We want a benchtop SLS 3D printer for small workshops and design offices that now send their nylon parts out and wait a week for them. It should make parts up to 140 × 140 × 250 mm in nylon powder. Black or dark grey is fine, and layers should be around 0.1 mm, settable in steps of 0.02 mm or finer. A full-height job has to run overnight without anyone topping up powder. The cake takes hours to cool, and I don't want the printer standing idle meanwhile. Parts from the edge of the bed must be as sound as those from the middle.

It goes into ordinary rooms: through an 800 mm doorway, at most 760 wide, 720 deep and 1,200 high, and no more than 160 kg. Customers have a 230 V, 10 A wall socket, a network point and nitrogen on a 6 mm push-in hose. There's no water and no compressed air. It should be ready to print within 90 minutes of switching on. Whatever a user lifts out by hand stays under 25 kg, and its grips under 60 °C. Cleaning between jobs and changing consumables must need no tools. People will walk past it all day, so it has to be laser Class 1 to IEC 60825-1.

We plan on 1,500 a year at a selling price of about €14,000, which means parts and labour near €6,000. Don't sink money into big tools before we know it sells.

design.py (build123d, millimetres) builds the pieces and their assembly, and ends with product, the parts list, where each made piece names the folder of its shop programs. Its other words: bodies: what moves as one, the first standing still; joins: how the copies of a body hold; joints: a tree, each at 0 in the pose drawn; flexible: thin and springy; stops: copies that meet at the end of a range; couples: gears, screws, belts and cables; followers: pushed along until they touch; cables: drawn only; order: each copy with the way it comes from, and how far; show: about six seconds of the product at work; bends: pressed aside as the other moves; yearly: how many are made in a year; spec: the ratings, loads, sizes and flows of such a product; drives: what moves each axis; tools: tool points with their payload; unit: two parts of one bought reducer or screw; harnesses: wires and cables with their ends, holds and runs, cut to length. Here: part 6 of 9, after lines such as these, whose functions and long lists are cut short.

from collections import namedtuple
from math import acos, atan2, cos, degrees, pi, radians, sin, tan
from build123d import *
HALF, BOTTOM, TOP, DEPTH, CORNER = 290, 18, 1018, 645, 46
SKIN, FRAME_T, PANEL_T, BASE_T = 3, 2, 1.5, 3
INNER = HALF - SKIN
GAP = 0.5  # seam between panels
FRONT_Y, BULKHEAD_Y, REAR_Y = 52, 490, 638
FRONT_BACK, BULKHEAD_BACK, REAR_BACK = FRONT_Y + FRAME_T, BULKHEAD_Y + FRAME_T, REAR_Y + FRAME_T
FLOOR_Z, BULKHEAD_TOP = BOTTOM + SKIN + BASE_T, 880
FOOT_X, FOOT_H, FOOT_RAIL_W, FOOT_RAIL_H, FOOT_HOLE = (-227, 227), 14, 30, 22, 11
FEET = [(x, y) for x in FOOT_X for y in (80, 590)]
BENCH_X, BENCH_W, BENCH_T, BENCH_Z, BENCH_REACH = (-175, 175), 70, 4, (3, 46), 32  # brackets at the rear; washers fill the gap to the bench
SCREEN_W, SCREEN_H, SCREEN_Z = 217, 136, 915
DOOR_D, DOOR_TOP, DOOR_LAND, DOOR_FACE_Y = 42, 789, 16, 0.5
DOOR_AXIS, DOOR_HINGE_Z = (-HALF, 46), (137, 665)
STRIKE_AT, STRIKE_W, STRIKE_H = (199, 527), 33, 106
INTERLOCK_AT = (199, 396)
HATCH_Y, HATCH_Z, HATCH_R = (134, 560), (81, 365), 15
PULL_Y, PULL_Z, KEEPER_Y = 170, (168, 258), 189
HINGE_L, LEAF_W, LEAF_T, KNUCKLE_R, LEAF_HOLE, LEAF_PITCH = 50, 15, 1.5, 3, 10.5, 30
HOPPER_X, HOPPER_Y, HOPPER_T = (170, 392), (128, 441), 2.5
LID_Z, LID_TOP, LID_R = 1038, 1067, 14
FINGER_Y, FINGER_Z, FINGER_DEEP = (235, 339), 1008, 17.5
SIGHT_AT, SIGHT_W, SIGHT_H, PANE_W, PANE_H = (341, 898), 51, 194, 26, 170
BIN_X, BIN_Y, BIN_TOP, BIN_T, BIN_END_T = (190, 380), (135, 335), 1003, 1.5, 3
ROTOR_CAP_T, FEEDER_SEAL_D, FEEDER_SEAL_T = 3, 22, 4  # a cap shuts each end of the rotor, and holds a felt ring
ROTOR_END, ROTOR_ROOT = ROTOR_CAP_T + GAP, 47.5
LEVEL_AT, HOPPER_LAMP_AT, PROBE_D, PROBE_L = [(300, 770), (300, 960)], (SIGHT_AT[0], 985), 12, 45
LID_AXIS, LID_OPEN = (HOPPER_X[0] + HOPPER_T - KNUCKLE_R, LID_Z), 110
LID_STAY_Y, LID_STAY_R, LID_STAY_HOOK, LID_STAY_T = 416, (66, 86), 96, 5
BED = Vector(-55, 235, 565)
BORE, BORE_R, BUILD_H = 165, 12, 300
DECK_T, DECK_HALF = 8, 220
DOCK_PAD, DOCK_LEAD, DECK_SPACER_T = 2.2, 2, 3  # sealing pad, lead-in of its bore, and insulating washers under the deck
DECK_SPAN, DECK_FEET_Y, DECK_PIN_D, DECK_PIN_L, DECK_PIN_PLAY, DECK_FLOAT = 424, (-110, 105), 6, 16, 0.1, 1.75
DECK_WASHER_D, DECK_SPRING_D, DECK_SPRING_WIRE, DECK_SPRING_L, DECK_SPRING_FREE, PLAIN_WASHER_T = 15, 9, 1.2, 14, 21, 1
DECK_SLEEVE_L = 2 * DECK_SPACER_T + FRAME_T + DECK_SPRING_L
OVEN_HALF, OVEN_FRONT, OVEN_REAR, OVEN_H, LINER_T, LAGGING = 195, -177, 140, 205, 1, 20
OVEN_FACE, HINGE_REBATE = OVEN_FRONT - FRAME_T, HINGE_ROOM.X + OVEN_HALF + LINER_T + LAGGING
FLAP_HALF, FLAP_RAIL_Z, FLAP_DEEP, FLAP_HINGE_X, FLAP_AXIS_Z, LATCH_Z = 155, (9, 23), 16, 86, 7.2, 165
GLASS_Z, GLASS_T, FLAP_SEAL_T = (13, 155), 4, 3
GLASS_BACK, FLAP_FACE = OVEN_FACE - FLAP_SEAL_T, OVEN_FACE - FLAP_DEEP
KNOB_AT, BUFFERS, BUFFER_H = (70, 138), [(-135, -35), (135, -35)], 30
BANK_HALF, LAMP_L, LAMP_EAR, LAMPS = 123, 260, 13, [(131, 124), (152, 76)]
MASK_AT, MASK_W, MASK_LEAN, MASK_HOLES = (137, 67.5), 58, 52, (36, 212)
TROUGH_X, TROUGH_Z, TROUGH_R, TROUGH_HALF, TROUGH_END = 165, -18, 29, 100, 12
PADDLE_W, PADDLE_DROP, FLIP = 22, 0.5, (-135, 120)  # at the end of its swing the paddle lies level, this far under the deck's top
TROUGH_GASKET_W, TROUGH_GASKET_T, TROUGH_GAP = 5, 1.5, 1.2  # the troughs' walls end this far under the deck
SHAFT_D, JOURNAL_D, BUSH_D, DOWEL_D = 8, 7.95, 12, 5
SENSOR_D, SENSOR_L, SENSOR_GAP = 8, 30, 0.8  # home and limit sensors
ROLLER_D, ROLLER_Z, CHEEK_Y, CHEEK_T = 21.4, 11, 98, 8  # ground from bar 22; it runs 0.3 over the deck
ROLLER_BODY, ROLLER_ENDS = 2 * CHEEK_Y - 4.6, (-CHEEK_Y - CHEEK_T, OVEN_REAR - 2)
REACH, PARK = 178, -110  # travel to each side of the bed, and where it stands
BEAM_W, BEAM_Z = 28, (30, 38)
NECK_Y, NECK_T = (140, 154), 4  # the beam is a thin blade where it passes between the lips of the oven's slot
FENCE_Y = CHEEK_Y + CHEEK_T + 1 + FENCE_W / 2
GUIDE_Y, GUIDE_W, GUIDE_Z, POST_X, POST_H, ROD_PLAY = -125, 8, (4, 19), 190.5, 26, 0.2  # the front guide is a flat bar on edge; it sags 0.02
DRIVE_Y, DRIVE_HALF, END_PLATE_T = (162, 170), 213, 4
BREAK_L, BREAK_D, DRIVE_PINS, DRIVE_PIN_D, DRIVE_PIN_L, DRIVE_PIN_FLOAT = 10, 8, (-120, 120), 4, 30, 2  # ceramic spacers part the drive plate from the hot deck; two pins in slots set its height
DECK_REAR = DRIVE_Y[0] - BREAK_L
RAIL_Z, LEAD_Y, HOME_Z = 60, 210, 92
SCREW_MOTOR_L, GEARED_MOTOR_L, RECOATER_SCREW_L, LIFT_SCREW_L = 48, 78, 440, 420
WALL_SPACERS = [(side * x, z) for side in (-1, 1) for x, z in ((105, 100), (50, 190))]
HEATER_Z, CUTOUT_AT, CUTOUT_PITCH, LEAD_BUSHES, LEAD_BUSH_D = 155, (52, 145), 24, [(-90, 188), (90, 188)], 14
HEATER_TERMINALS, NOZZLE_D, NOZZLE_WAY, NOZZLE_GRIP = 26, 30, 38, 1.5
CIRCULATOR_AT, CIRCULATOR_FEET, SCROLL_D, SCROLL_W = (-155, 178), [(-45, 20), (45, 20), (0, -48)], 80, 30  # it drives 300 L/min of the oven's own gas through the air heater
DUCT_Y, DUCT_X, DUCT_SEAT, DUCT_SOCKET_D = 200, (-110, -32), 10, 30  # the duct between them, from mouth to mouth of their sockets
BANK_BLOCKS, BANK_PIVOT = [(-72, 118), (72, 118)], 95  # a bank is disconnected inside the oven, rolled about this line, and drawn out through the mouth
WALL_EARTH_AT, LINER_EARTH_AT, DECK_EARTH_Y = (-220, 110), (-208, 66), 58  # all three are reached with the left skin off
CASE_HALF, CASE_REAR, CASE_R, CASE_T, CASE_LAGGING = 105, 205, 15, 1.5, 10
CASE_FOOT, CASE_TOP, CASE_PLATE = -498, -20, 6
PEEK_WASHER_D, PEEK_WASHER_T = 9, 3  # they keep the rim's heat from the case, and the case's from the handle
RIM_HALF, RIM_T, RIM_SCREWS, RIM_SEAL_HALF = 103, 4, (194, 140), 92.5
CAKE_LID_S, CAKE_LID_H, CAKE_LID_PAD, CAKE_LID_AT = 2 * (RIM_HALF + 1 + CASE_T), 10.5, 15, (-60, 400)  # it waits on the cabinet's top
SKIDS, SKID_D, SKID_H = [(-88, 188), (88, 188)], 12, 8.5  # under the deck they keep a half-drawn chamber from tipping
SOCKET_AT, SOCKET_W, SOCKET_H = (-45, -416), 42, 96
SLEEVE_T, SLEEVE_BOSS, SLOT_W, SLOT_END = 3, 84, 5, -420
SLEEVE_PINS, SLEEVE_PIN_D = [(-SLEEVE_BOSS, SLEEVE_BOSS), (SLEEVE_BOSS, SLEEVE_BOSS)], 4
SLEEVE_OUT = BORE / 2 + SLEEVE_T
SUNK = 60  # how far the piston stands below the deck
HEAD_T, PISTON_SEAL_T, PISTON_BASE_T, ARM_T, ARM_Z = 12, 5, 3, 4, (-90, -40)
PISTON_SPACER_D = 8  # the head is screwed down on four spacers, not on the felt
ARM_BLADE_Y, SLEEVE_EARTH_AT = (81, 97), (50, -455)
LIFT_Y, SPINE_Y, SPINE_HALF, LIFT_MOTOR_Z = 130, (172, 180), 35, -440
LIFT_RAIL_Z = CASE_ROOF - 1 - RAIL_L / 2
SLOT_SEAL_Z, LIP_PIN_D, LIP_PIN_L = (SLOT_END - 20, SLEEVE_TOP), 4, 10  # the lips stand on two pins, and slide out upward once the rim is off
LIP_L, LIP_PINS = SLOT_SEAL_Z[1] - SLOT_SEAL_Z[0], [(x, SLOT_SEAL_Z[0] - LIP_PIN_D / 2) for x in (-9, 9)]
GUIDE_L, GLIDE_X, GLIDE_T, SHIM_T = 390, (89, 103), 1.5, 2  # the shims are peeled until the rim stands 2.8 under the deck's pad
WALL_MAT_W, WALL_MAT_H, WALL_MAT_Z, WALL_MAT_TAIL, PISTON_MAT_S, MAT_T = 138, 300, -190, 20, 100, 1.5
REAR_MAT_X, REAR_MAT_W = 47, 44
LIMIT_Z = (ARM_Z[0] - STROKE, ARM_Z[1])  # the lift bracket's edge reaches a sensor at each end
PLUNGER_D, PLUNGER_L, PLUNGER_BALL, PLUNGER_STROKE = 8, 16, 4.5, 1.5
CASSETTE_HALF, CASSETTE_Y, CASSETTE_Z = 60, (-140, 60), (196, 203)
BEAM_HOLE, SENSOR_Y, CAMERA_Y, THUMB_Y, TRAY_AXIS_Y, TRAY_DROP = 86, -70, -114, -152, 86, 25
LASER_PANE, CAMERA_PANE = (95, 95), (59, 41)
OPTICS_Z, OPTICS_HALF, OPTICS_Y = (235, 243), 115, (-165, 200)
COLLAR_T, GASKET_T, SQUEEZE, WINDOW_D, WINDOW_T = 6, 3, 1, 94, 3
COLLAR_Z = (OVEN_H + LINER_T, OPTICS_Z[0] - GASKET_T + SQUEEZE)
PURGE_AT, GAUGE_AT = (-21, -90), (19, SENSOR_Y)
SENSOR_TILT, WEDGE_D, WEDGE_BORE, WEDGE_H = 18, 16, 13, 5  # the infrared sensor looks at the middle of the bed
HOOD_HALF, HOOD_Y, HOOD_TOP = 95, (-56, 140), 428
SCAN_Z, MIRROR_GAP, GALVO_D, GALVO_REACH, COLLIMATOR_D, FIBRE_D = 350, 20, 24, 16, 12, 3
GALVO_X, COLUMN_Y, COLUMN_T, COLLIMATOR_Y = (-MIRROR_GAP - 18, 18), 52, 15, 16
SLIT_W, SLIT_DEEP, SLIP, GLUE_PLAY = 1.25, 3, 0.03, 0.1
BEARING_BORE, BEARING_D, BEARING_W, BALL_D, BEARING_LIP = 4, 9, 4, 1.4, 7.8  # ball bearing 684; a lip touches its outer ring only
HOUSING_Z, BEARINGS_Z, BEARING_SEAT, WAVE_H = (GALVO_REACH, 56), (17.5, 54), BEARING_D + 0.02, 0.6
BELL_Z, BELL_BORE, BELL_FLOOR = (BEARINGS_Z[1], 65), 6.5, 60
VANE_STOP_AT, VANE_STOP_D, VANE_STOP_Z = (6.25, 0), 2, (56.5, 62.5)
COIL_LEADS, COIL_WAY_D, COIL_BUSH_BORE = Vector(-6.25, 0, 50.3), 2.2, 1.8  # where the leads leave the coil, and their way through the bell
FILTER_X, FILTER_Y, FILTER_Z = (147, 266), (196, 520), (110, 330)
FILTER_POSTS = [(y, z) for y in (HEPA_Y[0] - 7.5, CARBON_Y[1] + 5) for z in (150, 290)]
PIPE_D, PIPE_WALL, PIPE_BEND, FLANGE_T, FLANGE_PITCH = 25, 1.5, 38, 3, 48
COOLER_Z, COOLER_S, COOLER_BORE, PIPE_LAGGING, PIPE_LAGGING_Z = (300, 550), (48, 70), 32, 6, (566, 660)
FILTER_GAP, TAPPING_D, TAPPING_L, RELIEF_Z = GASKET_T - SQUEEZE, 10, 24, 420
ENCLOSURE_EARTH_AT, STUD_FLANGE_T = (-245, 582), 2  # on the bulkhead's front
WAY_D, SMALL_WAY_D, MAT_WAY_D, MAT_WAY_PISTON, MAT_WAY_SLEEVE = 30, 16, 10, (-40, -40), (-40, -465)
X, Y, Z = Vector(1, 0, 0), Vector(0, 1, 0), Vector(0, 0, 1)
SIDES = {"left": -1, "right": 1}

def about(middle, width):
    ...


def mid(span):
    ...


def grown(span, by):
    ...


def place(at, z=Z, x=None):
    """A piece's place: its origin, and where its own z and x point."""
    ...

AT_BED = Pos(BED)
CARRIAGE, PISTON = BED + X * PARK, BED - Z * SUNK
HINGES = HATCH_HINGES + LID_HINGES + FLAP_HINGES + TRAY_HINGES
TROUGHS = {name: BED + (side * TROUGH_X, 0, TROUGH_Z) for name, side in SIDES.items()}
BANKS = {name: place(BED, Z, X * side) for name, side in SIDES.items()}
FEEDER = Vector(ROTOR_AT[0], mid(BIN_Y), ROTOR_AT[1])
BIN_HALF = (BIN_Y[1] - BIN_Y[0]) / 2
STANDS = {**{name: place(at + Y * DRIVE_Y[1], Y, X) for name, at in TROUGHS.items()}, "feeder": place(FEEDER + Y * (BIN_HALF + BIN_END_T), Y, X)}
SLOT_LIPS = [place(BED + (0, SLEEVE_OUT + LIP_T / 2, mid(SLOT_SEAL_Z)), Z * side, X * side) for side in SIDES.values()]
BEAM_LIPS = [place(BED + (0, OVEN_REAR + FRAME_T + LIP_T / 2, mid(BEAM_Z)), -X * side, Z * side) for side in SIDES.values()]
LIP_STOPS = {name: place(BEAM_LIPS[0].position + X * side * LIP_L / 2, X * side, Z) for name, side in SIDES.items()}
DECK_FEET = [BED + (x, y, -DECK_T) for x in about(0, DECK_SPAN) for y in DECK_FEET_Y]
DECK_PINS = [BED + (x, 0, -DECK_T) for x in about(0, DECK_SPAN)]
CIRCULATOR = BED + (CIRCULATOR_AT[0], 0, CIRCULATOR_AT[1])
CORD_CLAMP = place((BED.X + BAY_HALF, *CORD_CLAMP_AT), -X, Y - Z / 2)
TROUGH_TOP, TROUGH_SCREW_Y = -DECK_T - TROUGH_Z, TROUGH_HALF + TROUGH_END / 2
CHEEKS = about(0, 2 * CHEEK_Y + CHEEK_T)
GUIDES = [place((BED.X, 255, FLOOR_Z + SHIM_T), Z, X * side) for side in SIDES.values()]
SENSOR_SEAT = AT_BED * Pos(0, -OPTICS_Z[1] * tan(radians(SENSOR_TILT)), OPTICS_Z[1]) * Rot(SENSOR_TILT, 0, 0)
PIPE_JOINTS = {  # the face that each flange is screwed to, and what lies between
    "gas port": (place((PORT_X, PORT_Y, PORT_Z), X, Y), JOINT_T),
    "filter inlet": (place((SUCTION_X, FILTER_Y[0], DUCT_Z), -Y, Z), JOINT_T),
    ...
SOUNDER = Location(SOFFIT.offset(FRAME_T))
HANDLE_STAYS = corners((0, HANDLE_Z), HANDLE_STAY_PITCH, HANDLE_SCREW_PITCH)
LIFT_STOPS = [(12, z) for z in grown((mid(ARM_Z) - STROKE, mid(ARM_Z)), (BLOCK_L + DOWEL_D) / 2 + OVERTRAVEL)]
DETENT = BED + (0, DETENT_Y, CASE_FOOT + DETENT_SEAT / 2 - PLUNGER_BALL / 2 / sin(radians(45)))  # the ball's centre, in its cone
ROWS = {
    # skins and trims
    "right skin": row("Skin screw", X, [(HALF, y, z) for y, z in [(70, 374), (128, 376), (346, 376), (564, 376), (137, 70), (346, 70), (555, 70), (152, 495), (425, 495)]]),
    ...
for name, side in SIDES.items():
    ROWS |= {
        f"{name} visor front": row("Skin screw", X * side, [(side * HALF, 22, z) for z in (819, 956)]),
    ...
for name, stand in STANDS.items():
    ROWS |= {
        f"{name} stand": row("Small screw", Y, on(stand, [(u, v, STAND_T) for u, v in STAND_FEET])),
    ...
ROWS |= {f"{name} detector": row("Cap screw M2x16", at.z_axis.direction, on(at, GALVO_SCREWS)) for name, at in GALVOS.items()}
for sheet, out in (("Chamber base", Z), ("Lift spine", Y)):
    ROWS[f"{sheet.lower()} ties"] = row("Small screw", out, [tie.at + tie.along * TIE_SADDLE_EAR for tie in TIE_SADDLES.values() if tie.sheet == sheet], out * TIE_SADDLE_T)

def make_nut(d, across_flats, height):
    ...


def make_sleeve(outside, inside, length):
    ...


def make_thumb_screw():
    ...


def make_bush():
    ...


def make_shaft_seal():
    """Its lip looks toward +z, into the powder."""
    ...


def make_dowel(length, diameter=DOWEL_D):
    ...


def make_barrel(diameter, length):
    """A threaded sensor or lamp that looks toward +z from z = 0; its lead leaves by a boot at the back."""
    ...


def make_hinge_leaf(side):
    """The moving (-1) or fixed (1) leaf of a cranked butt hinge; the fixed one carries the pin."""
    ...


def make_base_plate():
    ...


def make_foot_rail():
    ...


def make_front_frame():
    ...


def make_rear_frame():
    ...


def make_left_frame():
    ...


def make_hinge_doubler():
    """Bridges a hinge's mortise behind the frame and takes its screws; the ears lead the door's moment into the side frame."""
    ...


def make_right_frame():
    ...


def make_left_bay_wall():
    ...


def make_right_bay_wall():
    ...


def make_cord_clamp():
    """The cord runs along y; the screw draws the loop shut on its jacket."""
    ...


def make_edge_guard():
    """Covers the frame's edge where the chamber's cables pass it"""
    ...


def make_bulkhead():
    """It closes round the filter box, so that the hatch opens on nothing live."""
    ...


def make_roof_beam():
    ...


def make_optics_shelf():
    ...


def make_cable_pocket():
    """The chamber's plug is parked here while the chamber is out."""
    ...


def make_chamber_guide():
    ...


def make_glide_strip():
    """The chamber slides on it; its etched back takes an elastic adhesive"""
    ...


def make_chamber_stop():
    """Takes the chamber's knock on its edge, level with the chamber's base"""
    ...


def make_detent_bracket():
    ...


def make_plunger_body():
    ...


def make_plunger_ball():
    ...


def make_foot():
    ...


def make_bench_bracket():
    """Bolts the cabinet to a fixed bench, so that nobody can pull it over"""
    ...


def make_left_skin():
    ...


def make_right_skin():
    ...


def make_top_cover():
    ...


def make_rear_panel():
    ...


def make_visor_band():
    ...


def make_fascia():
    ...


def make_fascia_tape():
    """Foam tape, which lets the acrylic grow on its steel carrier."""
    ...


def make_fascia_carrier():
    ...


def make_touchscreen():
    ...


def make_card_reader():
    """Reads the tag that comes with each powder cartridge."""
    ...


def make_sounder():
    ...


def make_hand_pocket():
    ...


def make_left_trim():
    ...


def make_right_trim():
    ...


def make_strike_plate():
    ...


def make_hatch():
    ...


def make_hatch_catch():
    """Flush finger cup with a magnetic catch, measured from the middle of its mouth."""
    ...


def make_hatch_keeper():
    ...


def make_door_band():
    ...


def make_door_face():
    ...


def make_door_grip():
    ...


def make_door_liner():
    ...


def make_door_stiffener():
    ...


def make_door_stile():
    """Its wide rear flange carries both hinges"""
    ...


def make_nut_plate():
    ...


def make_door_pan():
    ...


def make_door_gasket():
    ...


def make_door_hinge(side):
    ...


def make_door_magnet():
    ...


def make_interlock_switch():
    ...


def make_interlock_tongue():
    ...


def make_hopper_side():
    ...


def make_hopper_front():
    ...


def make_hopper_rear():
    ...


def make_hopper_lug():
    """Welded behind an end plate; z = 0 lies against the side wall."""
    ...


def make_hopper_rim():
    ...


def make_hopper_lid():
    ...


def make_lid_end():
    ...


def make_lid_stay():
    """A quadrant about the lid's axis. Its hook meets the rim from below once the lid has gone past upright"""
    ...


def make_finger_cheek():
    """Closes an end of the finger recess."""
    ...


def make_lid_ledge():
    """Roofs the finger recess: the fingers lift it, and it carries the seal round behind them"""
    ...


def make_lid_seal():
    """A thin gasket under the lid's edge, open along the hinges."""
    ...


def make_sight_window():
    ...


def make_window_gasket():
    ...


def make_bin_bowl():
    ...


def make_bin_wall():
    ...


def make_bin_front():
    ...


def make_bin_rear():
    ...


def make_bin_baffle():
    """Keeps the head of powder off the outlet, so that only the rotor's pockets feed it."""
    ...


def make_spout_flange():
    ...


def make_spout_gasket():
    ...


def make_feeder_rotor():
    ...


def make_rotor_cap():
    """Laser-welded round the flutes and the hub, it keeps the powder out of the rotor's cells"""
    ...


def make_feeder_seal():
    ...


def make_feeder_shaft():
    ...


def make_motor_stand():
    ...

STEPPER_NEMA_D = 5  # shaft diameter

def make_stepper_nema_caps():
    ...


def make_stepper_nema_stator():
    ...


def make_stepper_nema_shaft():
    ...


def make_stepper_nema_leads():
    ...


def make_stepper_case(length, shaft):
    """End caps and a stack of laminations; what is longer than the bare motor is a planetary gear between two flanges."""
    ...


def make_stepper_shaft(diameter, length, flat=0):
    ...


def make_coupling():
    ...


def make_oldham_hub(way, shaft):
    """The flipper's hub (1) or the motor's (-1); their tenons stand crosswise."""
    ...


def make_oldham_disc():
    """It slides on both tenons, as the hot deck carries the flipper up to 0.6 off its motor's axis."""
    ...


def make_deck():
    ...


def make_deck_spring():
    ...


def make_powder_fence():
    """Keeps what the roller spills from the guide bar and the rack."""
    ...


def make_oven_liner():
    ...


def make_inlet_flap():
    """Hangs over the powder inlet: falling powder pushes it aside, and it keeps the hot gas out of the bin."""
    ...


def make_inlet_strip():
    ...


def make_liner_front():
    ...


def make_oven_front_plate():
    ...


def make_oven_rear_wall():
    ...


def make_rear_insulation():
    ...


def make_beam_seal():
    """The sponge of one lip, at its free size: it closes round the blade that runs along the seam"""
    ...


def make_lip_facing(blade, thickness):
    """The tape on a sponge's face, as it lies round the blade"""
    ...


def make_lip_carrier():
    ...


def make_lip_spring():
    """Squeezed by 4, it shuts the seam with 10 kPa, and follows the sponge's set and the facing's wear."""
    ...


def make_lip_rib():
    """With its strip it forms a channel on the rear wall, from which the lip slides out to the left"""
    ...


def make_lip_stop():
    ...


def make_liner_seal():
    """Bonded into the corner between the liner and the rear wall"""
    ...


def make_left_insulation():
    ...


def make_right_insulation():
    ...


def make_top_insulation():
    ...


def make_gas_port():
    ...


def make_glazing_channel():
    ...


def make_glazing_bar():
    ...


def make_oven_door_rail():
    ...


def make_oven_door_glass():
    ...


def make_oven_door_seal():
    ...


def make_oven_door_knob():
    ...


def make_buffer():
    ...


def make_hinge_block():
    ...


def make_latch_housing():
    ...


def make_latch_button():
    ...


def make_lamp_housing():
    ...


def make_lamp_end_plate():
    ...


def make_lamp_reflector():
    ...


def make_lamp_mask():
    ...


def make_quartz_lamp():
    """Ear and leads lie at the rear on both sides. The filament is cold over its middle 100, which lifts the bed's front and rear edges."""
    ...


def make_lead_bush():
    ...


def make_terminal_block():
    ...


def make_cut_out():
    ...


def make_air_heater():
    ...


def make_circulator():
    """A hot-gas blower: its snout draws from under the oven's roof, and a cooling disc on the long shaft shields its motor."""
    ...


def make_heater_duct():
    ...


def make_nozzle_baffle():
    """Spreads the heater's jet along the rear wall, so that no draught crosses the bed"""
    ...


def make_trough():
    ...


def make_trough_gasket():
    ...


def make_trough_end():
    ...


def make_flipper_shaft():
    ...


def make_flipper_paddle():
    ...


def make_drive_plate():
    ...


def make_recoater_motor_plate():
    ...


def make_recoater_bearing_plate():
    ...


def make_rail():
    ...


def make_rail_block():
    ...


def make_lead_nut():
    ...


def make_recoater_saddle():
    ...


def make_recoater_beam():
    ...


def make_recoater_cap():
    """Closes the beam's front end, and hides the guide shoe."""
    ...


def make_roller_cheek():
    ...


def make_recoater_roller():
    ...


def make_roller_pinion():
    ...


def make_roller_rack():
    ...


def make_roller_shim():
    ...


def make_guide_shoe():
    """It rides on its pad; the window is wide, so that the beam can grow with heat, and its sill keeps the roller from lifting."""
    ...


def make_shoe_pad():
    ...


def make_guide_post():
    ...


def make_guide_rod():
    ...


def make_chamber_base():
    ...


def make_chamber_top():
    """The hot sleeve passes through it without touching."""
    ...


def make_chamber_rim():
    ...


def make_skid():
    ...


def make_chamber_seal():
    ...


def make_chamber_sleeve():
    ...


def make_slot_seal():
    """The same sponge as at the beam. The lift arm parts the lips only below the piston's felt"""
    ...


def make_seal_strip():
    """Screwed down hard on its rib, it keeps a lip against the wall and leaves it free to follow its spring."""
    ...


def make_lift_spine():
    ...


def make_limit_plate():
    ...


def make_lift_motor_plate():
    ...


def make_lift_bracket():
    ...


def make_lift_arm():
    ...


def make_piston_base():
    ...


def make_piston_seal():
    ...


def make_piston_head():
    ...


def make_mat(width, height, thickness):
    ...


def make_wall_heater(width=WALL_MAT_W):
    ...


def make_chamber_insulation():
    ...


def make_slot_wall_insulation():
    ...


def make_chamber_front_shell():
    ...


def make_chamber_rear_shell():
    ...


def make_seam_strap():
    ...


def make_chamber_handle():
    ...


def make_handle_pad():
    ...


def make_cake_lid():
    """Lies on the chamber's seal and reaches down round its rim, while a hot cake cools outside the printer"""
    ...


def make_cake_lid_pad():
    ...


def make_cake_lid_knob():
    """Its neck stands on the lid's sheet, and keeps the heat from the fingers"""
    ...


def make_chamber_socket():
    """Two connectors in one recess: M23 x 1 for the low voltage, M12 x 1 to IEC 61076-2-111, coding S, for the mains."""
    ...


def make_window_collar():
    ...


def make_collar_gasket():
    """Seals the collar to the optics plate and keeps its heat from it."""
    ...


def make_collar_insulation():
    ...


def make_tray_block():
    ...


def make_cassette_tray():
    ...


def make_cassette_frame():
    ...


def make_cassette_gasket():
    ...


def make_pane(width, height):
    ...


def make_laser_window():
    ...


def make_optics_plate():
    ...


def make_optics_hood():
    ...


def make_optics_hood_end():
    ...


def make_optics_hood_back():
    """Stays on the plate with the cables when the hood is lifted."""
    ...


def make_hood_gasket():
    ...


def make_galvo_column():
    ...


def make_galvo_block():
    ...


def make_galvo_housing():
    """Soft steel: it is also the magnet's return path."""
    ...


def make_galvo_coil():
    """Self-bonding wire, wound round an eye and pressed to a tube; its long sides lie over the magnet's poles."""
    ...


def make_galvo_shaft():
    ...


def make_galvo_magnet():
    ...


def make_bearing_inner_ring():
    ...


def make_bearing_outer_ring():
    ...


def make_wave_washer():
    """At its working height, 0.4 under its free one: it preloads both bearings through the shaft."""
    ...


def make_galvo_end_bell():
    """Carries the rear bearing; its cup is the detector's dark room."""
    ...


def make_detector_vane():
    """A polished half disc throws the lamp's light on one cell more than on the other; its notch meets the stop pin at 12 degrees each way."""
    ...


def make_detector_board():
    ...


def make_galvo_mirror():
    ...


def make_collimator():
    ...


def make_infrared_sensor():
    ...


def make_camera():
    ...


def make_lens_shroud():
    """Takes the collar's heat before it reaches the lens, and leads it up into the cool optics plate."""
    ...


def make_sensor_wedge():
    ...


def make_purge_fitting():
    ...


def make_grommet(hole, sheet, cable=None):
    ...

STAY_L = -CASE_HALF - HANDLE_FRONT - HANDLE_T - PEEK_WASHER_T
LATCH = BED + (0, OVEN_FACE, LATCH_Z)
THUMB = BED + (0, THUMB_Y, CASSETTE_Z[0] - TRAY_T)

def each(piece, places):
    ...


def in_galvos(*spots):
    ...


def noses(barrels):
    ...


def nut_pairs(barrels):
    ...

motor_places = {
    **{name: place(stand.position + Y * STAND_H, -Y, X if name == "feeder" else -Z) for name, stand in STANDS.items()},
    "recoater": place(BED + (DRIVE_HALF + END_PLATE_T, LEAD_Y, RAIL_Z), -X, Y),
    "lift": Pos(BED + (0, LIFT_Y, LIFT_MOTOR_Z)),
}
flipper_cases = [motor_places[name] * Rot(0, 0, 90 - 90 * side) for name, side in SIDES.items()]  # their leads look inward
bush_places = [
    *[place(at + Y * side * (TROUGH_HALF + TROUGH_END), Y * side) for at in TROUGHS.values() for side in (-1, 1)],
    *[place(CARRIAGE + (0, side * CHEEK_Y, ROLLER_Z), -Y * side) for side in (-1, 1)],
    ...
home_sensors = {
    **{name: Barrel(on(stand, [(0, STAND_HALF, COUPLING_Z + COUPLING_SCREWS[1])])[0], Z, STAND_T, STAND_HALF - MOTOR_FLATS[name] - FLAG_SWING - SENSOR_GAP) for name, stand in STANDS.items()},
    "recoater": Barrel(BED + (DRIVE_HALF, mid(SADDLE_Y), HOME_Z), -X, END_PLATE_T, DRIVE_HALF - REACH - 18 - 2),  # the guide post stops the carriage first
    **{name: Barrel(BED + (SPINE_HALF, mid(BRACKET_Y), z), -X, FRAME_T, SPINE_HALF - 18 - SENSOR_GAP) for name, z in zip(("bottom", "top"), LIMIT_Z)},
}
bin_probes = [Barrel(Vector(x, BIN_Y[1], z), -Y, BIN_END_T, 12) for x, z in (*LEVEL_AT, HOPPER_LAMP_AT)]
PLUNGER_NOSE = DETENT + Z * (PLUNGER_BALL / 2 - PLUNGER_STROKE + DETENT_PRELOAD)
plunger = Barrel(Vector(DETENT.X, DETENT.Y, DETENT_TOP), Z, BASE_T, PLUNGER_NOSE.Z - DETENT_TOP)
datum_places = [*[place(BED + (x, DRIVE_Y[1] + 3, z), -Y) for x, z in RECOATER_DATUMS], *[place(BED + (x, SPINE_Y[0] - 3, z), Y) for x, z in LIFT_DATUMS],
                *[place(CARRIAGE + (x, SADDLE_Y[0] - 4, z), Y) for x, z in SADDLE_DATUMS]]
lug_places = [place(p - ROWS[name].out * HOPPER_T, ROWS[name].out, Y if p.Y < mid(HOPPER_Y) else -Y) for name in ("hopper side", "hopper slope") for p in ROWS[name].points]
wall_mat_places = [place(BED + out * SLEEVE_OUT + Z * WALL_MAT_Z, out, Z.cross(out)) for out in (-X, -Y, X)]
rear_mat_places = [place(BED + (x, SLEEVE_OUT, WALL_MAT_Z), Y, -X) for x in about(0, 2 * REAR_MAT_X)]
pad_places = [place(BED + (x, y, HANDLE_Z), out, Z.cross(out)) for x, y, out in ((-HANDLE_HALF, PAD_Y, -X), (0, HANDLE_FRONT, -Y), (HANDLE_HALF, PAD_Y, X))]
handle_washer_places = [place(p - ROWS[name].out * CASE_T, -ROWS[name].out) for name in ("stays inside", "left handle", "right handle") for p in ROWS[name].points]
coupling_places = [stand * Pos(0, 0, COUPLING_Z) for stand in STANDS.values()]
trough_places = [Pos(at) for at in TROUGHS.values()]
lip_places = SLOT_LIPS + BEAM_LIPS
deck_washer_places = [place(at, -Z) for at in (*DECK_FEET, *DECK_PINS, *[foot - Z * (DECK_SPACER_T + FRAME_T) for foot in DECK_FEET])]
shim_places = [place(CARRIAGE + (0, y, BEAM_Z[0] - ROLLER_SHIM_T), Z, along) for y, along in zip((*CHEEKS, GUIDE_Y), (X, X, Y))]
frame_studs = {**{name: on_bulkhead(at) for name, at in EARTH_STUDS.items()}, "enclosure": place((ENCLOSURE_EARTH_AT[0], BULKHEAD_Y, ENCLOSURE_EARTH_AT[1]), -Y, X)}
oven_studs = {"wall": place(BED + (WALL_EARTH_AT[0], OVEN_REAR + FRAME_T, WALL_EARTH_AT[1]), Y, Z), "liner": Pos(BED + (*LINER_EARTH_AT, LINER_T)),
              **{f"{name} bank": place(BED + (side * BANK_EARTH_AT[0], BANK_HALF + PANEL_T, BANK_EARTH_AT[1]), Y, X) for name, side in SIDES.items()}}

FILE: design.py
SLEEVE_STUD = place(BED + (SLEEVE_EARTH_AT[0], BORE / 2, SLEEVE_EARTH_AT[1]), Y, X)
earth_seats = {**{name: at * Pos(0, 0, STUD_FLANGE_T) for name, at in (frame_studs | oven_studs).items()}, "sleeve": SLEEVE_STUD * Pos(0, 0, SLEEVE_T)}
DECK_EARTH = place(BED + (-DECK_HALF, DECK_EARTH_Y, -DECK_T / 2), -X)
FILTER_LID = FILTER_X[1] + FILTER_GAP
ON_OPTICS = BED + Z * OPTICS_Z[1]

if __name__ == "__main__":
    assembly = Compound(children=[
        Location() * make_base_plate(),  # Base plate-1
        *each(make_foot_rail(), [Pos(x, 0, FLOOR_Z) for x in FOOT_X]),  # Foot rail
        Location() * make_front_frame(),  # Front frame-1
        Location() * make_rear_frame(),  # Rear frame-1
        Location() * make_left_frame(),  # Left frame-1
        *each(make_hinge_doubler(), [Pos(-HALF, FRONT_BACK + FRAME_T, z) for z in DOOR_HINGE_Z]),  # Hinge doubler
        Location() * make_right_frame(),  # Right frame-1
        Location() * make_left_bay_wall(),  # Left bay wall-1
        Location() * make_right_bay_wall(),  # Right bay wall-1
        Location() * make_bulkhead(),  # Bulkhead-1
        Location() * make_roof_beam(),  # Roof beam-1
        Location() * make_optics_shelf(),  # Optics shelf-1
        Location() * make_cable_pocket(),  # Cable pocket-1
        CORD_CLAMP * make_cord_clamp(),  # Cord clamp-1
        Location() * make_edge_guard(),  # Edge guard-1
        *each(make_chamber_guide(), GUIDES),  # Chamber guide
        *each(make_glide_strip(), GUIDES),  # Glide strip
        *each(make_sleeve(18, 4.3, SHIM_T), [Pos(p.X, p.Y, FLOOR_Z) for p in ROWS["guides"].points]),  # Guide shim
        Location() * make_chamber_stop(),  # Chamber stop-1
        Location() * make_detent_bracket(),  # Detent bracket-1
        Pos(PLUNGER_NOSE) * make_plunger_body(),  # Ball plunger body-1
        Pos(DETENT) * make_plunger_ball(),  # Ball plunger ball-1
        *each(make_nut(PLUNGER_D, 13, 4), nut_pairs([plunger])),  # Plunger nut
        *each(make_foot(), [Pos(*at, FOOT_H) for at in FEET]),  # Foot
        *each(make_nut(10, 16, 8.4), [Pos(*at, FLOOR_Z + BASE_T) for at in FEET]),  # Foot nut
        *each(make_nut(10, 16, 5), [place((*at, FLOOR_Z - BASE_T), -Z) for at in FEET]),  # Foot lock nut
        *each(make_bench_bracket(), [Pos(x, 0, 0) for x in BENCH_X]),  # Bench bracket

        Location() * make_left_skin(),  # Left skin-1
        Location() * make_right_skin(),  # Right skin-1
        Location() * make_top_cover(),  # Top cover-1
        Location() * make_rear_panel(),  # Rear panel-1
        Location() * make_visor_band(),  # Visor band-1
        Location() * make_fascia(),  # Fascia-1
        Location() * make_fascia_tape(),  # Fascia tape-1
        Location() * make_fascia_carrier(),  # Fascia carrier-1
        Pos(0, 0, SCREEN_Z) * make_touchscreen(),  # Touchscreen-1
        Location() * make_card_reader(),  # Card reader-1
        SOUNDER * make_sounder(),  # Sounder-1
        Location() * make_hand_pocket(),  # Hand pocket-1
        Location() * make_left_trim(),  # Left trim-1
        Location() * make_right_trim(),  # Right trim-1
        Pos(STRIKE_AT[0], FRONT_Y - PANEL_T, STRIKE_AT[1]) * make_strike_plate(),  # Strike plate-1
        Location() * make_hatch(),  # Hatch-1
        Pos(INNER, mid((HATCH_Y[0], PULL_Y)), mid(PULL_Z)) * make_hatch_catch(),  # Hatch catch-1
        Pos(INNER, KEEPER_Y, mid(PULL_Z)) * make_hatch_keeper(),  # Hatch keeper-1
        *each(make_hinge_leaf(1), HINGES),  # Hinge fixed leaf
        *each(make_hinge_leaf(-1), HINGES),  # Hinge moving leaf

        Location() * make_door_band(),  # Door band-1
        Location() * make_door_face(),  # Door face-1
        Location() * make_door_grip(),  # Door grip-1
        Location() * make_door_liner(),  # Door liner-1
        *each(make_nut_plate(), [place((p.X, DOOR_D - PANEL_T - FRAME_T, p.Z), Y, X) for p in ROWS["hinge to door"].points]),  # Nut plate
        Location() * make_door_pan(),  # Door pan-1
        Location() * make_door_gasket(),  # Door gasket-1
        Location() * make_door_stiffener(),  # Door stiffener-1
        Location() * make_door_stile(),  # Door stile-1
        *each(make_door_hinge(1), [Pos(*DOOR_AXIS, z) for z in DOOR_HINGE_Z]),  # Door hinge frame half
        *each(make_door_hinge(-1), [Pos(*DOOR_AXIS, z) for z in DOOR_HINGE_Z]),  # Door hinge door half
        Pos(STRIKE_AT[0], DOOR_D, STRIKE_AT[1]) * make_door_magnet(),  # Door magnet-1
        Pos(INTERLOCK_AT[0], FRONT_BACK, INTERLOCK_AT[1]) * make_interlock_switch(),  # Interlock switch-1
        Pos(INTERLOCK_AT[0], DOOR_D, INTERLOCK_AT[1]) * make_interlock_tongue(),  # Interlock tongue-1

        Location() * make_hopper_side(),  # Hopper side-1
        Location() * make_hopper_front(),  # Hopper front-1
        Location() * make_hopper_rear(),  # Hopper rear-1
        *each(make_hopper_lug(), lug_places),  # Hopper lug
        Location() * make_hopper_rim(),  # Hopper rim-1
        Location() * make_hopper_lid(),  # Hopper lid-1
        *each(make_lid_end(), [Pos(mid(HOPPER_X), y, LID_Z + GAP) for y in grown(HOPPER_Y, -HOPPER_T / 2)]),  # Lid end
        Location() * make_lid_ledge(),  # Lid ledge-1
        *each(make_finger_cheek(), [Pos(0, y, 0) for y in grown(FINGER_Y, -HOPPER_T / 2)]),  # Finger cheek
        Location() * make_lid_seal(),  # Lid seal-1
        Pos(LID_AXIS[0], LID_STAY_Y, LID_Z) * make_lid_stay(),  # Lid stay-1
        Pos(SIGHT_AT[0], HOPPER_Y[0], SIGHT_AT[1]) * make_sight_window(),  # Sight window-1
        Pos(SIGHT_AT[0], BIN_Y[0] - BIN_END_T, SIGHT_AT[1]) * make_window_gasket(),  # Window gasket-1
        Location() * make_bin_bowl(),  # Bin bowl-1
        Location() * make_bin_wall(),  # Bin wall-1
        Location() * make_bin_front(),  # Bin front-1
        Location() * make_bin_rear(),  # Bin rear-1
        Location() * make_bin_baffle(),  # Bin baffle-1
        Location() * make_spout_flange(),  # Spout flange-1
        Location() * make_spout_gasket(),  # Spout gasket-1
        *each(make_barrel(PROBE_D, PROBE_L), noses(bin_probes[:2])),  # Level sensor
        *each(make_barrel(PROBE_D, SENSOR_L), noses(bin_probes[2:])),  # Hopper lamp
        *each(make_nut(PROBE_D, 17, 4), nut_pairs(bin_probes)),  # Panel nut M12
        *each(make_feeder_seal(), [place(FEEDER + Y * side * (BIN_HALF - ROTOR_END), Y * side) for side in (-1, 1)]),  # Feeder seal
        Pos(FEEDER) * make_feeder_rotor(),  # Feeder rotor-1
        *each(make_rotor_cap(), [Pos(FEEDER + Y * y) for y in about(0, 2 * (BIN_HALF - ROTOR_END) + ROTOR_CAP_T)]),  # Rotor cap
        Pos(FEEDER) * make_feeder_shaft(),  # Feeder shaft-1
        *each(make_motor_stand(), STANDS.values()),  # Motor stand
        motor_places["feeder"] * make_stepper_case(GEARED_MOTOR_L, SHAFT_D),  # Feeder motor-1
        motor_places["feeder"] * make_stepper_shaft(SHAFT_D, 22, 15),  # Feeder motor shaft-1
        coupling_places[2] * make_coupling(),  # Feeder coupling-1

        AT_BED * make_deck(),  # Deck-1
        *each(make_sleeve(DECK_WASHER_D, DECK_PIN_D + 0.2, DECK_SPACER_T), deck_washer_places),  # Deck washer
        *each(make_dowel(DECK_PIN_L, DECK_PIN_D), [place(at + Z * (DECK_T - 1), -Z) for at in DECK_PINS]),  # Deck pin
        *each(make_sleeve(DECK_PIN_D, 4.3, DECK_SLEEVE_L), [place(at, -Z) for at in DECK_FEET]),  # Deck sleeve
        *each(make_deck_spring(), [Pos(at - Z * DECK_SLEEVE_L) for at in DECK_FEET]),  # Deck spring
        *each(make_sleeve(12, 4.3, PLAIN_WASHER_T), [Pos(at) for at in ROWS["deck feet"].points]),  # Plain washer
        *each(make_powder_fence(), [Pos(BED + Y * side * FENCE_Y) for side in (-1, 1)]),  # Powder fence
        AT_BED * make_oven_liner(),  # Oven liner-1
        AT_BED * make_inlet_flap(),  # Inlet flap-1
        AT_BED * make_inlet_strip(),  # Inlet strip-1
        *each(make_beam_seal(), BEAM_LIPS),  # Beam seal
        *each(make_lip_facing(about(PARK, BEAM_W), NECK_T), [place(lip.position, X, lip.x_axis.direction) for lip in BEAM_LIPS]),  # Beam seal facing
        *each(make_lip_carrier(), lip_places),  # Lip carrier
        *each(make_lip_spring(), lip_places),  # Lip spring
        *each(make_lip_rib(), BEAM_LIPS),  # Lip rib
        *each(make_lip_stop(), LIP_STOPS.values()),  # Lip stop
        AT_BED * make_liner_seal(),  # Liner seal-1
        *each(make_grommet(NOZZLE_WAY, FRAME_T, NOZZLE_D - NOZZLE_GRIP), [place(BED + (x, OVEN_REAR, z), -Y) for x, z in ((0, HEATER_Z), CIRCULATOR_AT)]),  # Nozzle grommet
        place(BED + (0, OVEN_REAR, HEATER_Z), -Y, X) * make_nozzle_baffle(),  # Nozzle baffle-1
        AT_BED * make_liner_front(),  # Liner front-1
        AT_BED * make_oven_front_plate(),  # Oven front plate-1
        AT_BED * make_oven_rear_wall(),  # Oven rear wall-1
        AT_BED * make_rear_insulation(),  # Rear insulation-1

        Pos(BED - X * (OVEN_HALF + LINER_T + LAGGING)) * make_left_insulation(),  # Left insulation-1
        Pos(BED + X * (OVEN_HALF + LINER_T)) * make_right_insulation(),  # Right insulation-1
        Pos(BED + Z * (OVEN_H + LINER_T)) * make_top_insulation(),  # Top insulation-1
        *each(make_nut(4, 7, LAGGING), [place(BED + (x, OVEN_REAR + FRAME_T, z), Y, X) for x, z in WALL_SPACERS]),  # Wall spacer
        PIPE_JOINTS["gas port"][0] * make_gas_port(),  # Gas port-1
        AT_BED * make_oven_door_rail(),  # Oven door rail-1
        AT_BED * make_oven_door_glass(),  # Oven door glass-1
        AT_BED * make_glazing_channel(),  # Glazing channel-1
        AT_BED * make_glazing_bar(),  # Glazing bar-1
        AT_BED * make_oven_door_seal(),  # Oven door seal-1
        *each(make_hinge_block(), [Pos(BED + (x, OVEN_FACE, FLAP_AXIS_Z - LEAF_HOLE)) for x in (-FLAP_HINGE_X, FLAP_HINGE_X)]),  # Hinge block
        place(BED + (KNOB_AT[0], GLASS_BACK - GLASS_T, KNOB_AT[1]), -Y) * make_oven_door_knob(),  # Oven door knob-1
        *each(make_buffer(), [place(BED + (x, OVEN_FACE, z), -Y) for x, z in BUFFERS]),  # Oven door buffer
        Pos(LATCH) * make_latch_housing(),  # Latch housing-1
        place(LATCH + Y * (FRAME_T + PANEL_T), Y, X) * make_nut(12, 17, 3),  # Latch nut-1
        Pos(LATCH) * make_latch_button(),  # Latch button-1
        *each(make_lamp_housing(), BANKS.values()),  # Lamp housing
        *each(make_lamp_end_plate(), [Pos(0, y, 0) * bank for bank in BANKS.values() for y in about(0, 2 * BANK_HALF + PANEL_T)]),  # Lamp end plate
        *each(make_lamp_reflector(), BANKS.values()),  # Lamp reflector
        *each(make_lamp_mask(), [bank * Pos(MASK_AT[0], 0, MASK_AT[1]) * Rot(0, MASK_LEAN, 0) for bank in BANKS.values()]),  # Lamp mask
        *each(make_quartz_lamp(), [place(BED + (side * x, 0, z), Z * side, X * side) for side in SIDES.values() for x, z in LAMPS]),  # Quartz lamp
        place(BED + (0, DRIVE_Y[1], HEATER_Z), Y, Z) * make_air_heater(),  # Air heater-1
        *each(make_sleeve(12, 4.3, DECK_SPACER_T), [place((p.X, BED.Y + DRIVE_Y[1], p.Z), Y) for p in ROWS["air heater"].points + ROWS["circulator"].points]),  # Heater washer
        Pos(CIRCULATOR) * make_circulator(),  # Circulator-1
        AT_BED * make_heater_duct(),  # Heater duct-1
        place(BED + (DUCT_X[0] + 1, DUCT_Y, HEATER_Z), X) * make_sleeve(PIPE_D + 2 * PIPE_LAGGING, PIPE_D + GLUE_PLAY, DUCT_X[1] - DUCT_X[0] - 2),  # Duct lagging-1
        place(BED + (CUTOUT_AT[0], OVEN_REAR + FRAME_T, CUTOUT_AT[1]), Y, Z) * make_cut_out(),  # Thermal cut-out-1
        *each(make_lead_bush(), [place(BED + (x, DRIVE_Y[1], z), Y) for x, z in LEAD_BUSHES]),  # Ceramic bush
        *each(make_terminal_block(), [place(BED + (x, OVEN_REAR, z), -Y, X) for x, z in BANK_BLOCKS]),  # Ceramic terminal block

        *each(make_trough(), trough_places),  # Trough
        *each(make_trough_gasket(), [at * Pos(x, 0, TROUGH_TOP) for at in trough_places for x in about(0, 2 * TROUGH_R + TROUGH_GASKET_W)]),  # Trough gasket
        *each(make_trough_end(), [at * Pos(0, y, 0) for at in trough_places for y in about(0, 2 * TROUGH_SCREW_Y)]),  # Trough end
        *each(make_flipper_shaft(), trough_places),  # Flipper shaft
        *each(make_flipper_paddle(), [place(TROUGHS[name], Z, X * side) * Rot(0, -FLIP[1], 0) for name, side in SIDES.items()]),  # Flipper paddle
        *each(make_stepper_nema_caps(), flipper_cases),  # Flipper motor
        *each(make_stepper_nema_stator(), flipper_cases),  # Flipper motor stator
        *each(make_stepper_nema_leads(), flipper_cases),  # Flipper motor leads
        *each(make_stepper_nema_shaft(), [motor_places[name] for name in SIDES]),  # Flipper motor shaft
        *each(make_oldham_hub(1, SHAFT_D), coupling_places[:2]),  # Flipper coupling
        *each(make_oldham_disc(), coupling_places[:2]),  # Flipper coupling disc
        *each(make_oldham_hub(-1, STEPPER_NEMA_D), coupling_places[:2]),  # Flipper coupling hub
        *each(make_bush(), bush_places),  # Bush
        *each(make_shaft_seal(), [place(at + Y * side * TROUGH_HALF, -Y * side) for at in TROUGHS.values() for side in (-1, 1)]),  # Shaft seal
        *each(make_barrel(SENSOR_D, SENSOR_L), noses(home_sensors.values())),  # Home sensor
        *each(make_nut(SENSOR_D, 13, 4), nut_pairs(home_sensors.values())),  # Panel nut M8
        *each(make_dowel(10), datum_places),  # Datum pin
        AT_BED * make_drive_plate(),  # Drive plate-1
        *each(make_sleeve(BREAK_D, 4.3, BREAK_L), [place((p.X, BED.Y + DECK_REAR, p.Z), Y) for p in ROWS["drive plate"].points]),  # Drive spacer
        *each(make_dowel(DRIVE_PIN_L, DRIVE_PIN_D), [place(BED + (x, DRIVE_Y[1], -DECK_T / 2), -Y) for x in DRIVE_PINS]),  # Drive pin
        Pos(BED + X * DRIVE_HALF) * make_recoater_motor_plate(),  # Recoater motor plate-1
        Pos(BED - X * (DRIVE_HALF + END_PLATE_T)) * make_recoater_bearing_plate(),  # Recoater bearing plate-1
        *each(make_rail(), [place(BED + (0, DRIVE_Y[1], RAIL_Z), Y, X), place(BED + (0, SPINE_Y[0], LIFT_RAIL_Z), -Y, Z)]),  # Rail
        *each(make_rail_block(), [place(CARRIAGE + (0, DRIVE_Y[1], RAIL_Z), Y, X), place(PISTON + (0, SPINE_Y[0], mid(ARM_Z)), -Y, Z)]),  # Rail block
        motor_places["recoater"] * make_stepper_case(SCREW_MOTOR_L, SHAFT_D),  # Recoater motor-1
        motor_places["recoater"] * make_stepper_shaft(JOURNAL_D, RECOATER_SCREW_L),  # Recoater screw-1
        place(CARRIAGE + (5, LEAD_Y, RAIL_Z), X, Z) * make_lead_nut(),  # Recoater nut-1
        Pos(CARRIAGE) * make_recoater_saddle(),  # Recoater saddle-1
        Pos(CARRIAGE) * make_recoater_beam(),  # Recoater beam-1
        Pos(CARRIAGE) * make_recoater_cap(),  # Recoater cap-1
        *each(make_roller_cheek(), [Pos(CARRIAGE + Y * y) for y in CHEEKS]),  # Roller cheek
        Pos(CARRIAGE + Z * ROLLER_Z) * make_recoater_roller(),  # Recoater roller-1
        Pos(CARRIAGE + (0, ROLLER_ENDS[1], ROLLER_Z)) * make_roller_pinion(),  # Roller pinion-1
        AT_BED * make_roller_rack(),  # Roller rack-1
        Pos(CARRIAGE + Y * GUIDE_Y) * make_guide_shoe(),  # Guide shoe-1
        Pos(CARRIAGE + (0, GUIDE_Y, GUIDE_Z[1])) * make_shoe_pad(),  # Shoe pad-1
        *each(make_roller_shim(), shim_places),  # Roller shim
        *each(make_guide_post(), [Pos(BED + (x, GUIDE_Y, 0)) for x in (-POST_X, POST_X)]),  # Guide post
        Pos(BED + Y * GUIDE_Y) * make_guide_rod(),  # Guide rod-1

        AT_BED * make_chamber_base(),  # Chamber base-1
        AT_BED * make_chamber_top(),  # Chamber top-1
        AT_BED * make_chamber_rim(),  # Chamber rim-1
        *each(make_sleeve(PEEK_WASHER_D, 4.3, PEEK_WASHER_T), [place(p - Z * RIM_T, -Z) for p in ROWS["chamber rim"].points]),  # Rim washer
        *each(make_dowel(16, SLEEVE_PIN_D), [Pos(BED + (*at, CASE_FOOT + GAP)) for at in SLEEVE_PINS]),  # Sleeve pin
        *each(make_skid(), [Pos(BED + (*at, CASE_TOP)) for at in SKIDS]),  # Skid
        AT_BED * make_chamber_seal(),  # Chamber seal-1
        AT_BED * make_chamber_sleeve(),  # Chamber sleeve-1
        *each(make_slot_seal(), SLOT_LIPS),  # Slot seal
        *each(make_lip_facing([z - SUNK - mid(SLOT_SEAL_Z) for z in ARM_Z], ARM_T), [place(lip.position, Z, lip.x_axis.direction) for lip in SLOT_LIPS]),  # Slot seal facing
        *each(make_dowel(LIP_PIN_L, LIP_PIN_D), [place(BED + (x, BORE / 2, z), Y) for x, z in LIP_PINS]),  # Lip pin
        *each(make_seal_strip(), lip_places),  # Seal strip
        AT_BED * make_lift_spine(),  # Lift spine-1
        *each(make_dowel(16), [place(BED + (x, SPINE_Y[1], z), -Y) for x, z in LIFT_STOPS]),  # Stop pin
        *each(make_limit_plate(), [Pos(BED + Z * z) for z in LIMIT_Z]),  # Limit plate
        AT_BED * make_lift_motor_plate(),  # Lift motor plate-1
        motor_places["lift"] * make_stepper_case(SCREW_MOTOR_L, SHAFT_D),  # Lift motor-1
        motor_places["lift"] * make_stepper_shaft(JOURNAL_D, LIFT_SCREW_L),  # Lift screw-1
        place(PISTON + (0, LIFT_Y, ARM_Z[0]), -Z, Y) * make_lead_nut(),  # Lift nut-1
        Pos(PISTON) * make_lift_bracket(),  # Lift bracket-1
        Pos(PISTON) * make_lift_arm(),  # Lift arm-1
        Pos(PISTON) * make_piston_base(),  # Piston base-1
        Pos(PISTON) * make_piston_seal(),  # Piston seal-1
        *each(make_sleeve(PISTON_SPACER_D, 4.3, PISTON_SEAL_T), [place(p - Z * HEAD_T, -Z) for p in ROWS["piston"].points]),  # Piston spacer
        Pos(PISTON) * make_piston_head(),  # Piston head-1
        place(PISTON - Z * HEAD_T, -Z, X) * make_mat(PISTON_MAT_S, PISTON_MAT_S, MAT_T),  # Piston heater-1
        *each(make_wall_heater(), wall_mat_places),  # Wall heater
        *each(make_chamber_insulation(), [at * Pos(0, 0, MAT_T) for at in wall_mat_places]),  # Chamber insulation
        *each(make_wall_heater(REAR_MAT_W), rear_mat_places),  # Slot wall heater
        *each(make_slot_wall_insulation(), [at * Pos(0, 0, MAT_T) for at in rear_mat_places]),  # Slot wall insulation
        AT_BED * make_chamber_front_shell(),  # Chamber front shell-1
        AT_BED * make_chamber_rear_shell(),  # Chamber rear shell-1
        *each(make_seam_strap(), [Pos(BED + X * x) for x in (CASE_T - CASE_HALF, CASE_HALF - 2 * CASE_T)]),  # Seam strap
        AT_BED * make_chamber_handle(),  # Chamber handle-1
        *each(make_nut(4, 7, STAY_L), [place(BED + (x, -CASE_HALF - PEEK_WASHER_T, z), -Y, X) for x, z in HANDLE_STAYS]),  # Handle stay
        *each(make_sleeve(PEEK_WASHER_D, 4.3, PEEK_WASHER_T), handle_washer_places),  # Handle washer
        *each(make_handle_pad(), pad_places),  # Handle pad
        Pos(*CAKE_LID_AT, TOP) * make_cake_lid(),  # Cake lid-1
        Pos(*CAKE_LID_AT, TOP + CAKE_LID_H) * make_cake_lid_pad(),  # Cake lid pad-1
        Pos(*CAKE_LID_AT, TOP + CAKE_LID_H) * make_cake_lid_knob(),  # Cake lid knob-1
        Pos(BED + (SOCKET_AT[0], CASE_T - CASE_HALF, SOCKET_AT[1])) * make_chamber_socket(),  # Chamber socket-1
        place(PISTON + (*MAT_WAY_PISTON, -HEAD_T - PISTON_SEAL_T - PISTON_BASE_T), -Z) * make_grommet(MAT_WAY_D, SLEEVE_T),  # Silicone grommet-1
        place(BED + (MAT_WAY_SLEEVE[0], SLEEVE_OUT, MAT_WAY_SLEEVE[1]), Y) * make_grommet(MAT_WAY_D, SLEEVE_T),  # Silicone grommet-2

        AT_BED * make_window_collar(),  # Window collar-1
        AT_BED * make_collar_gasket(),  # Collar gasket-1
        Pos(BED + Z * (COLLAR_Z[0] + COLLAR_T)) * make_collar_insulation(),  # Collar insulation-1
        AT_BED * make_tray_block(),  # Tray block-1
        AT_BED * make_cassette_tray(),  # Cassette tray-1
        AT_BED * make_cassette_frame(),  # Cassette frame-1
        AT_BED * make_cassette_gasket(),  # Cassette gasket-1
        Pos(BED + Z * CASSETTE_Z[1]) * make_pane(*LASER_PANE),  # Cassette laser pane-1
        Pos(BED + (0, CAMERA_Y, CASSETTE_Z[1])) * make_pane(*CAMERA_PANE),  # Cassette camera pane-1
        *each(make_thumb_screw(), [place(THUMB, -Z), *[place((FILTER_LID + FRAME_T, *at), X) for at in FILTER_POSTS]]),  # Thumb screw
        Pos(ON_OPTICS) * make_laser_window(),  # Laser window-1
        AT_BED * make_optics_plate(),  # Optics plate-1
        AT_BED * make_optics_hood(),  # Optics hood-1
        *each(make_optics_hood_end(), [place(BED + Y * mid(HOOD_Y), Z, X * side) for side in SIDES.values()]),  # Optics hood end
        AT_BED * make_optics_hood_back(),  # Optics hood back-1
        AT_BED * make_hood_gasket(),  # Hood gasket-1
        AT_BED * make_galvo_column(),  # Galvo column-1
        AT_BED * make_galvo_block(),  # Galvo block-1
        *each(make_galvo_housing(), in_galvos()),  # Galvo housing
        *each(make_galvo_coil(), in_galvos()),  # Galvo coil
        *each(make_galvo_shaft(), in_galvos()),  # Galvo shaft
        *each(make_galvo_magnet(), in_galvos()),  # Galvo magnet
        *each(make_bearing_inner_ring(), in_galvos(*[Z * z for z in BEARINGS_Z])),  # Bearing inner ring
        *each(make_bearing_outer_ring(), in_galvos(*[Z * z for z in BEARINGS_Z])),  # Bearing outer ring
        *each(make_wave_washer(), in_galvos(Z * (BEARINGS_Z[1] + BEARING_W))),  # Wave washer
        *each(make_galvo_end_bell(), in_galvos()),  # Galvo end bell
        *each(make_dowel(6, VANE_STOP_D), in_galvos((*VANE_STOP_AT, VANE_STOP_Z[0]))),  # Vane stop pin
        *each(make_sleeve(COIL_WAY_D, COIL_BUSH_BORE, BELL_FLOOR - BELL_Z[0]), in_galvos((COIL_LEADS.X, 0, BELL_Z[0]))),  # Lead bush
        *each(make_detector_vane(), in_galvos()),  # Detector vane
        *each(make_detector_board(), in_galvos(Z * BELL_Z[1])),  # Detector board
        *each(make_galvo_mirror(), in_galvos()),  # Galvo mirror
        Pos(BED + (-MIRROR_GAP, COLLIMATOR_Y, SCAN_Z)) * make_collimator(),  # Collimator-1
        SENSOR_SEAT * make_sensor_wedge(),  # Sensor wedge-1
        SENSOR_SEAT * Pos(0, 0, WEDGE_H) * make_infrared_sensor(),  # Infrared sensor-1
        place(ON_OPTICS + Y * CAMERA_Y, -Z) * make_lens_shroud(),  # Lens shroud-1
        Pos(ON_OPTICS + Y * CAMERA_Y) * make_camera(),  # Camera-1
        Pos(ON_OPTICS + PURGE_AT) * make_purge_fitting(),  # Purge fitting-1
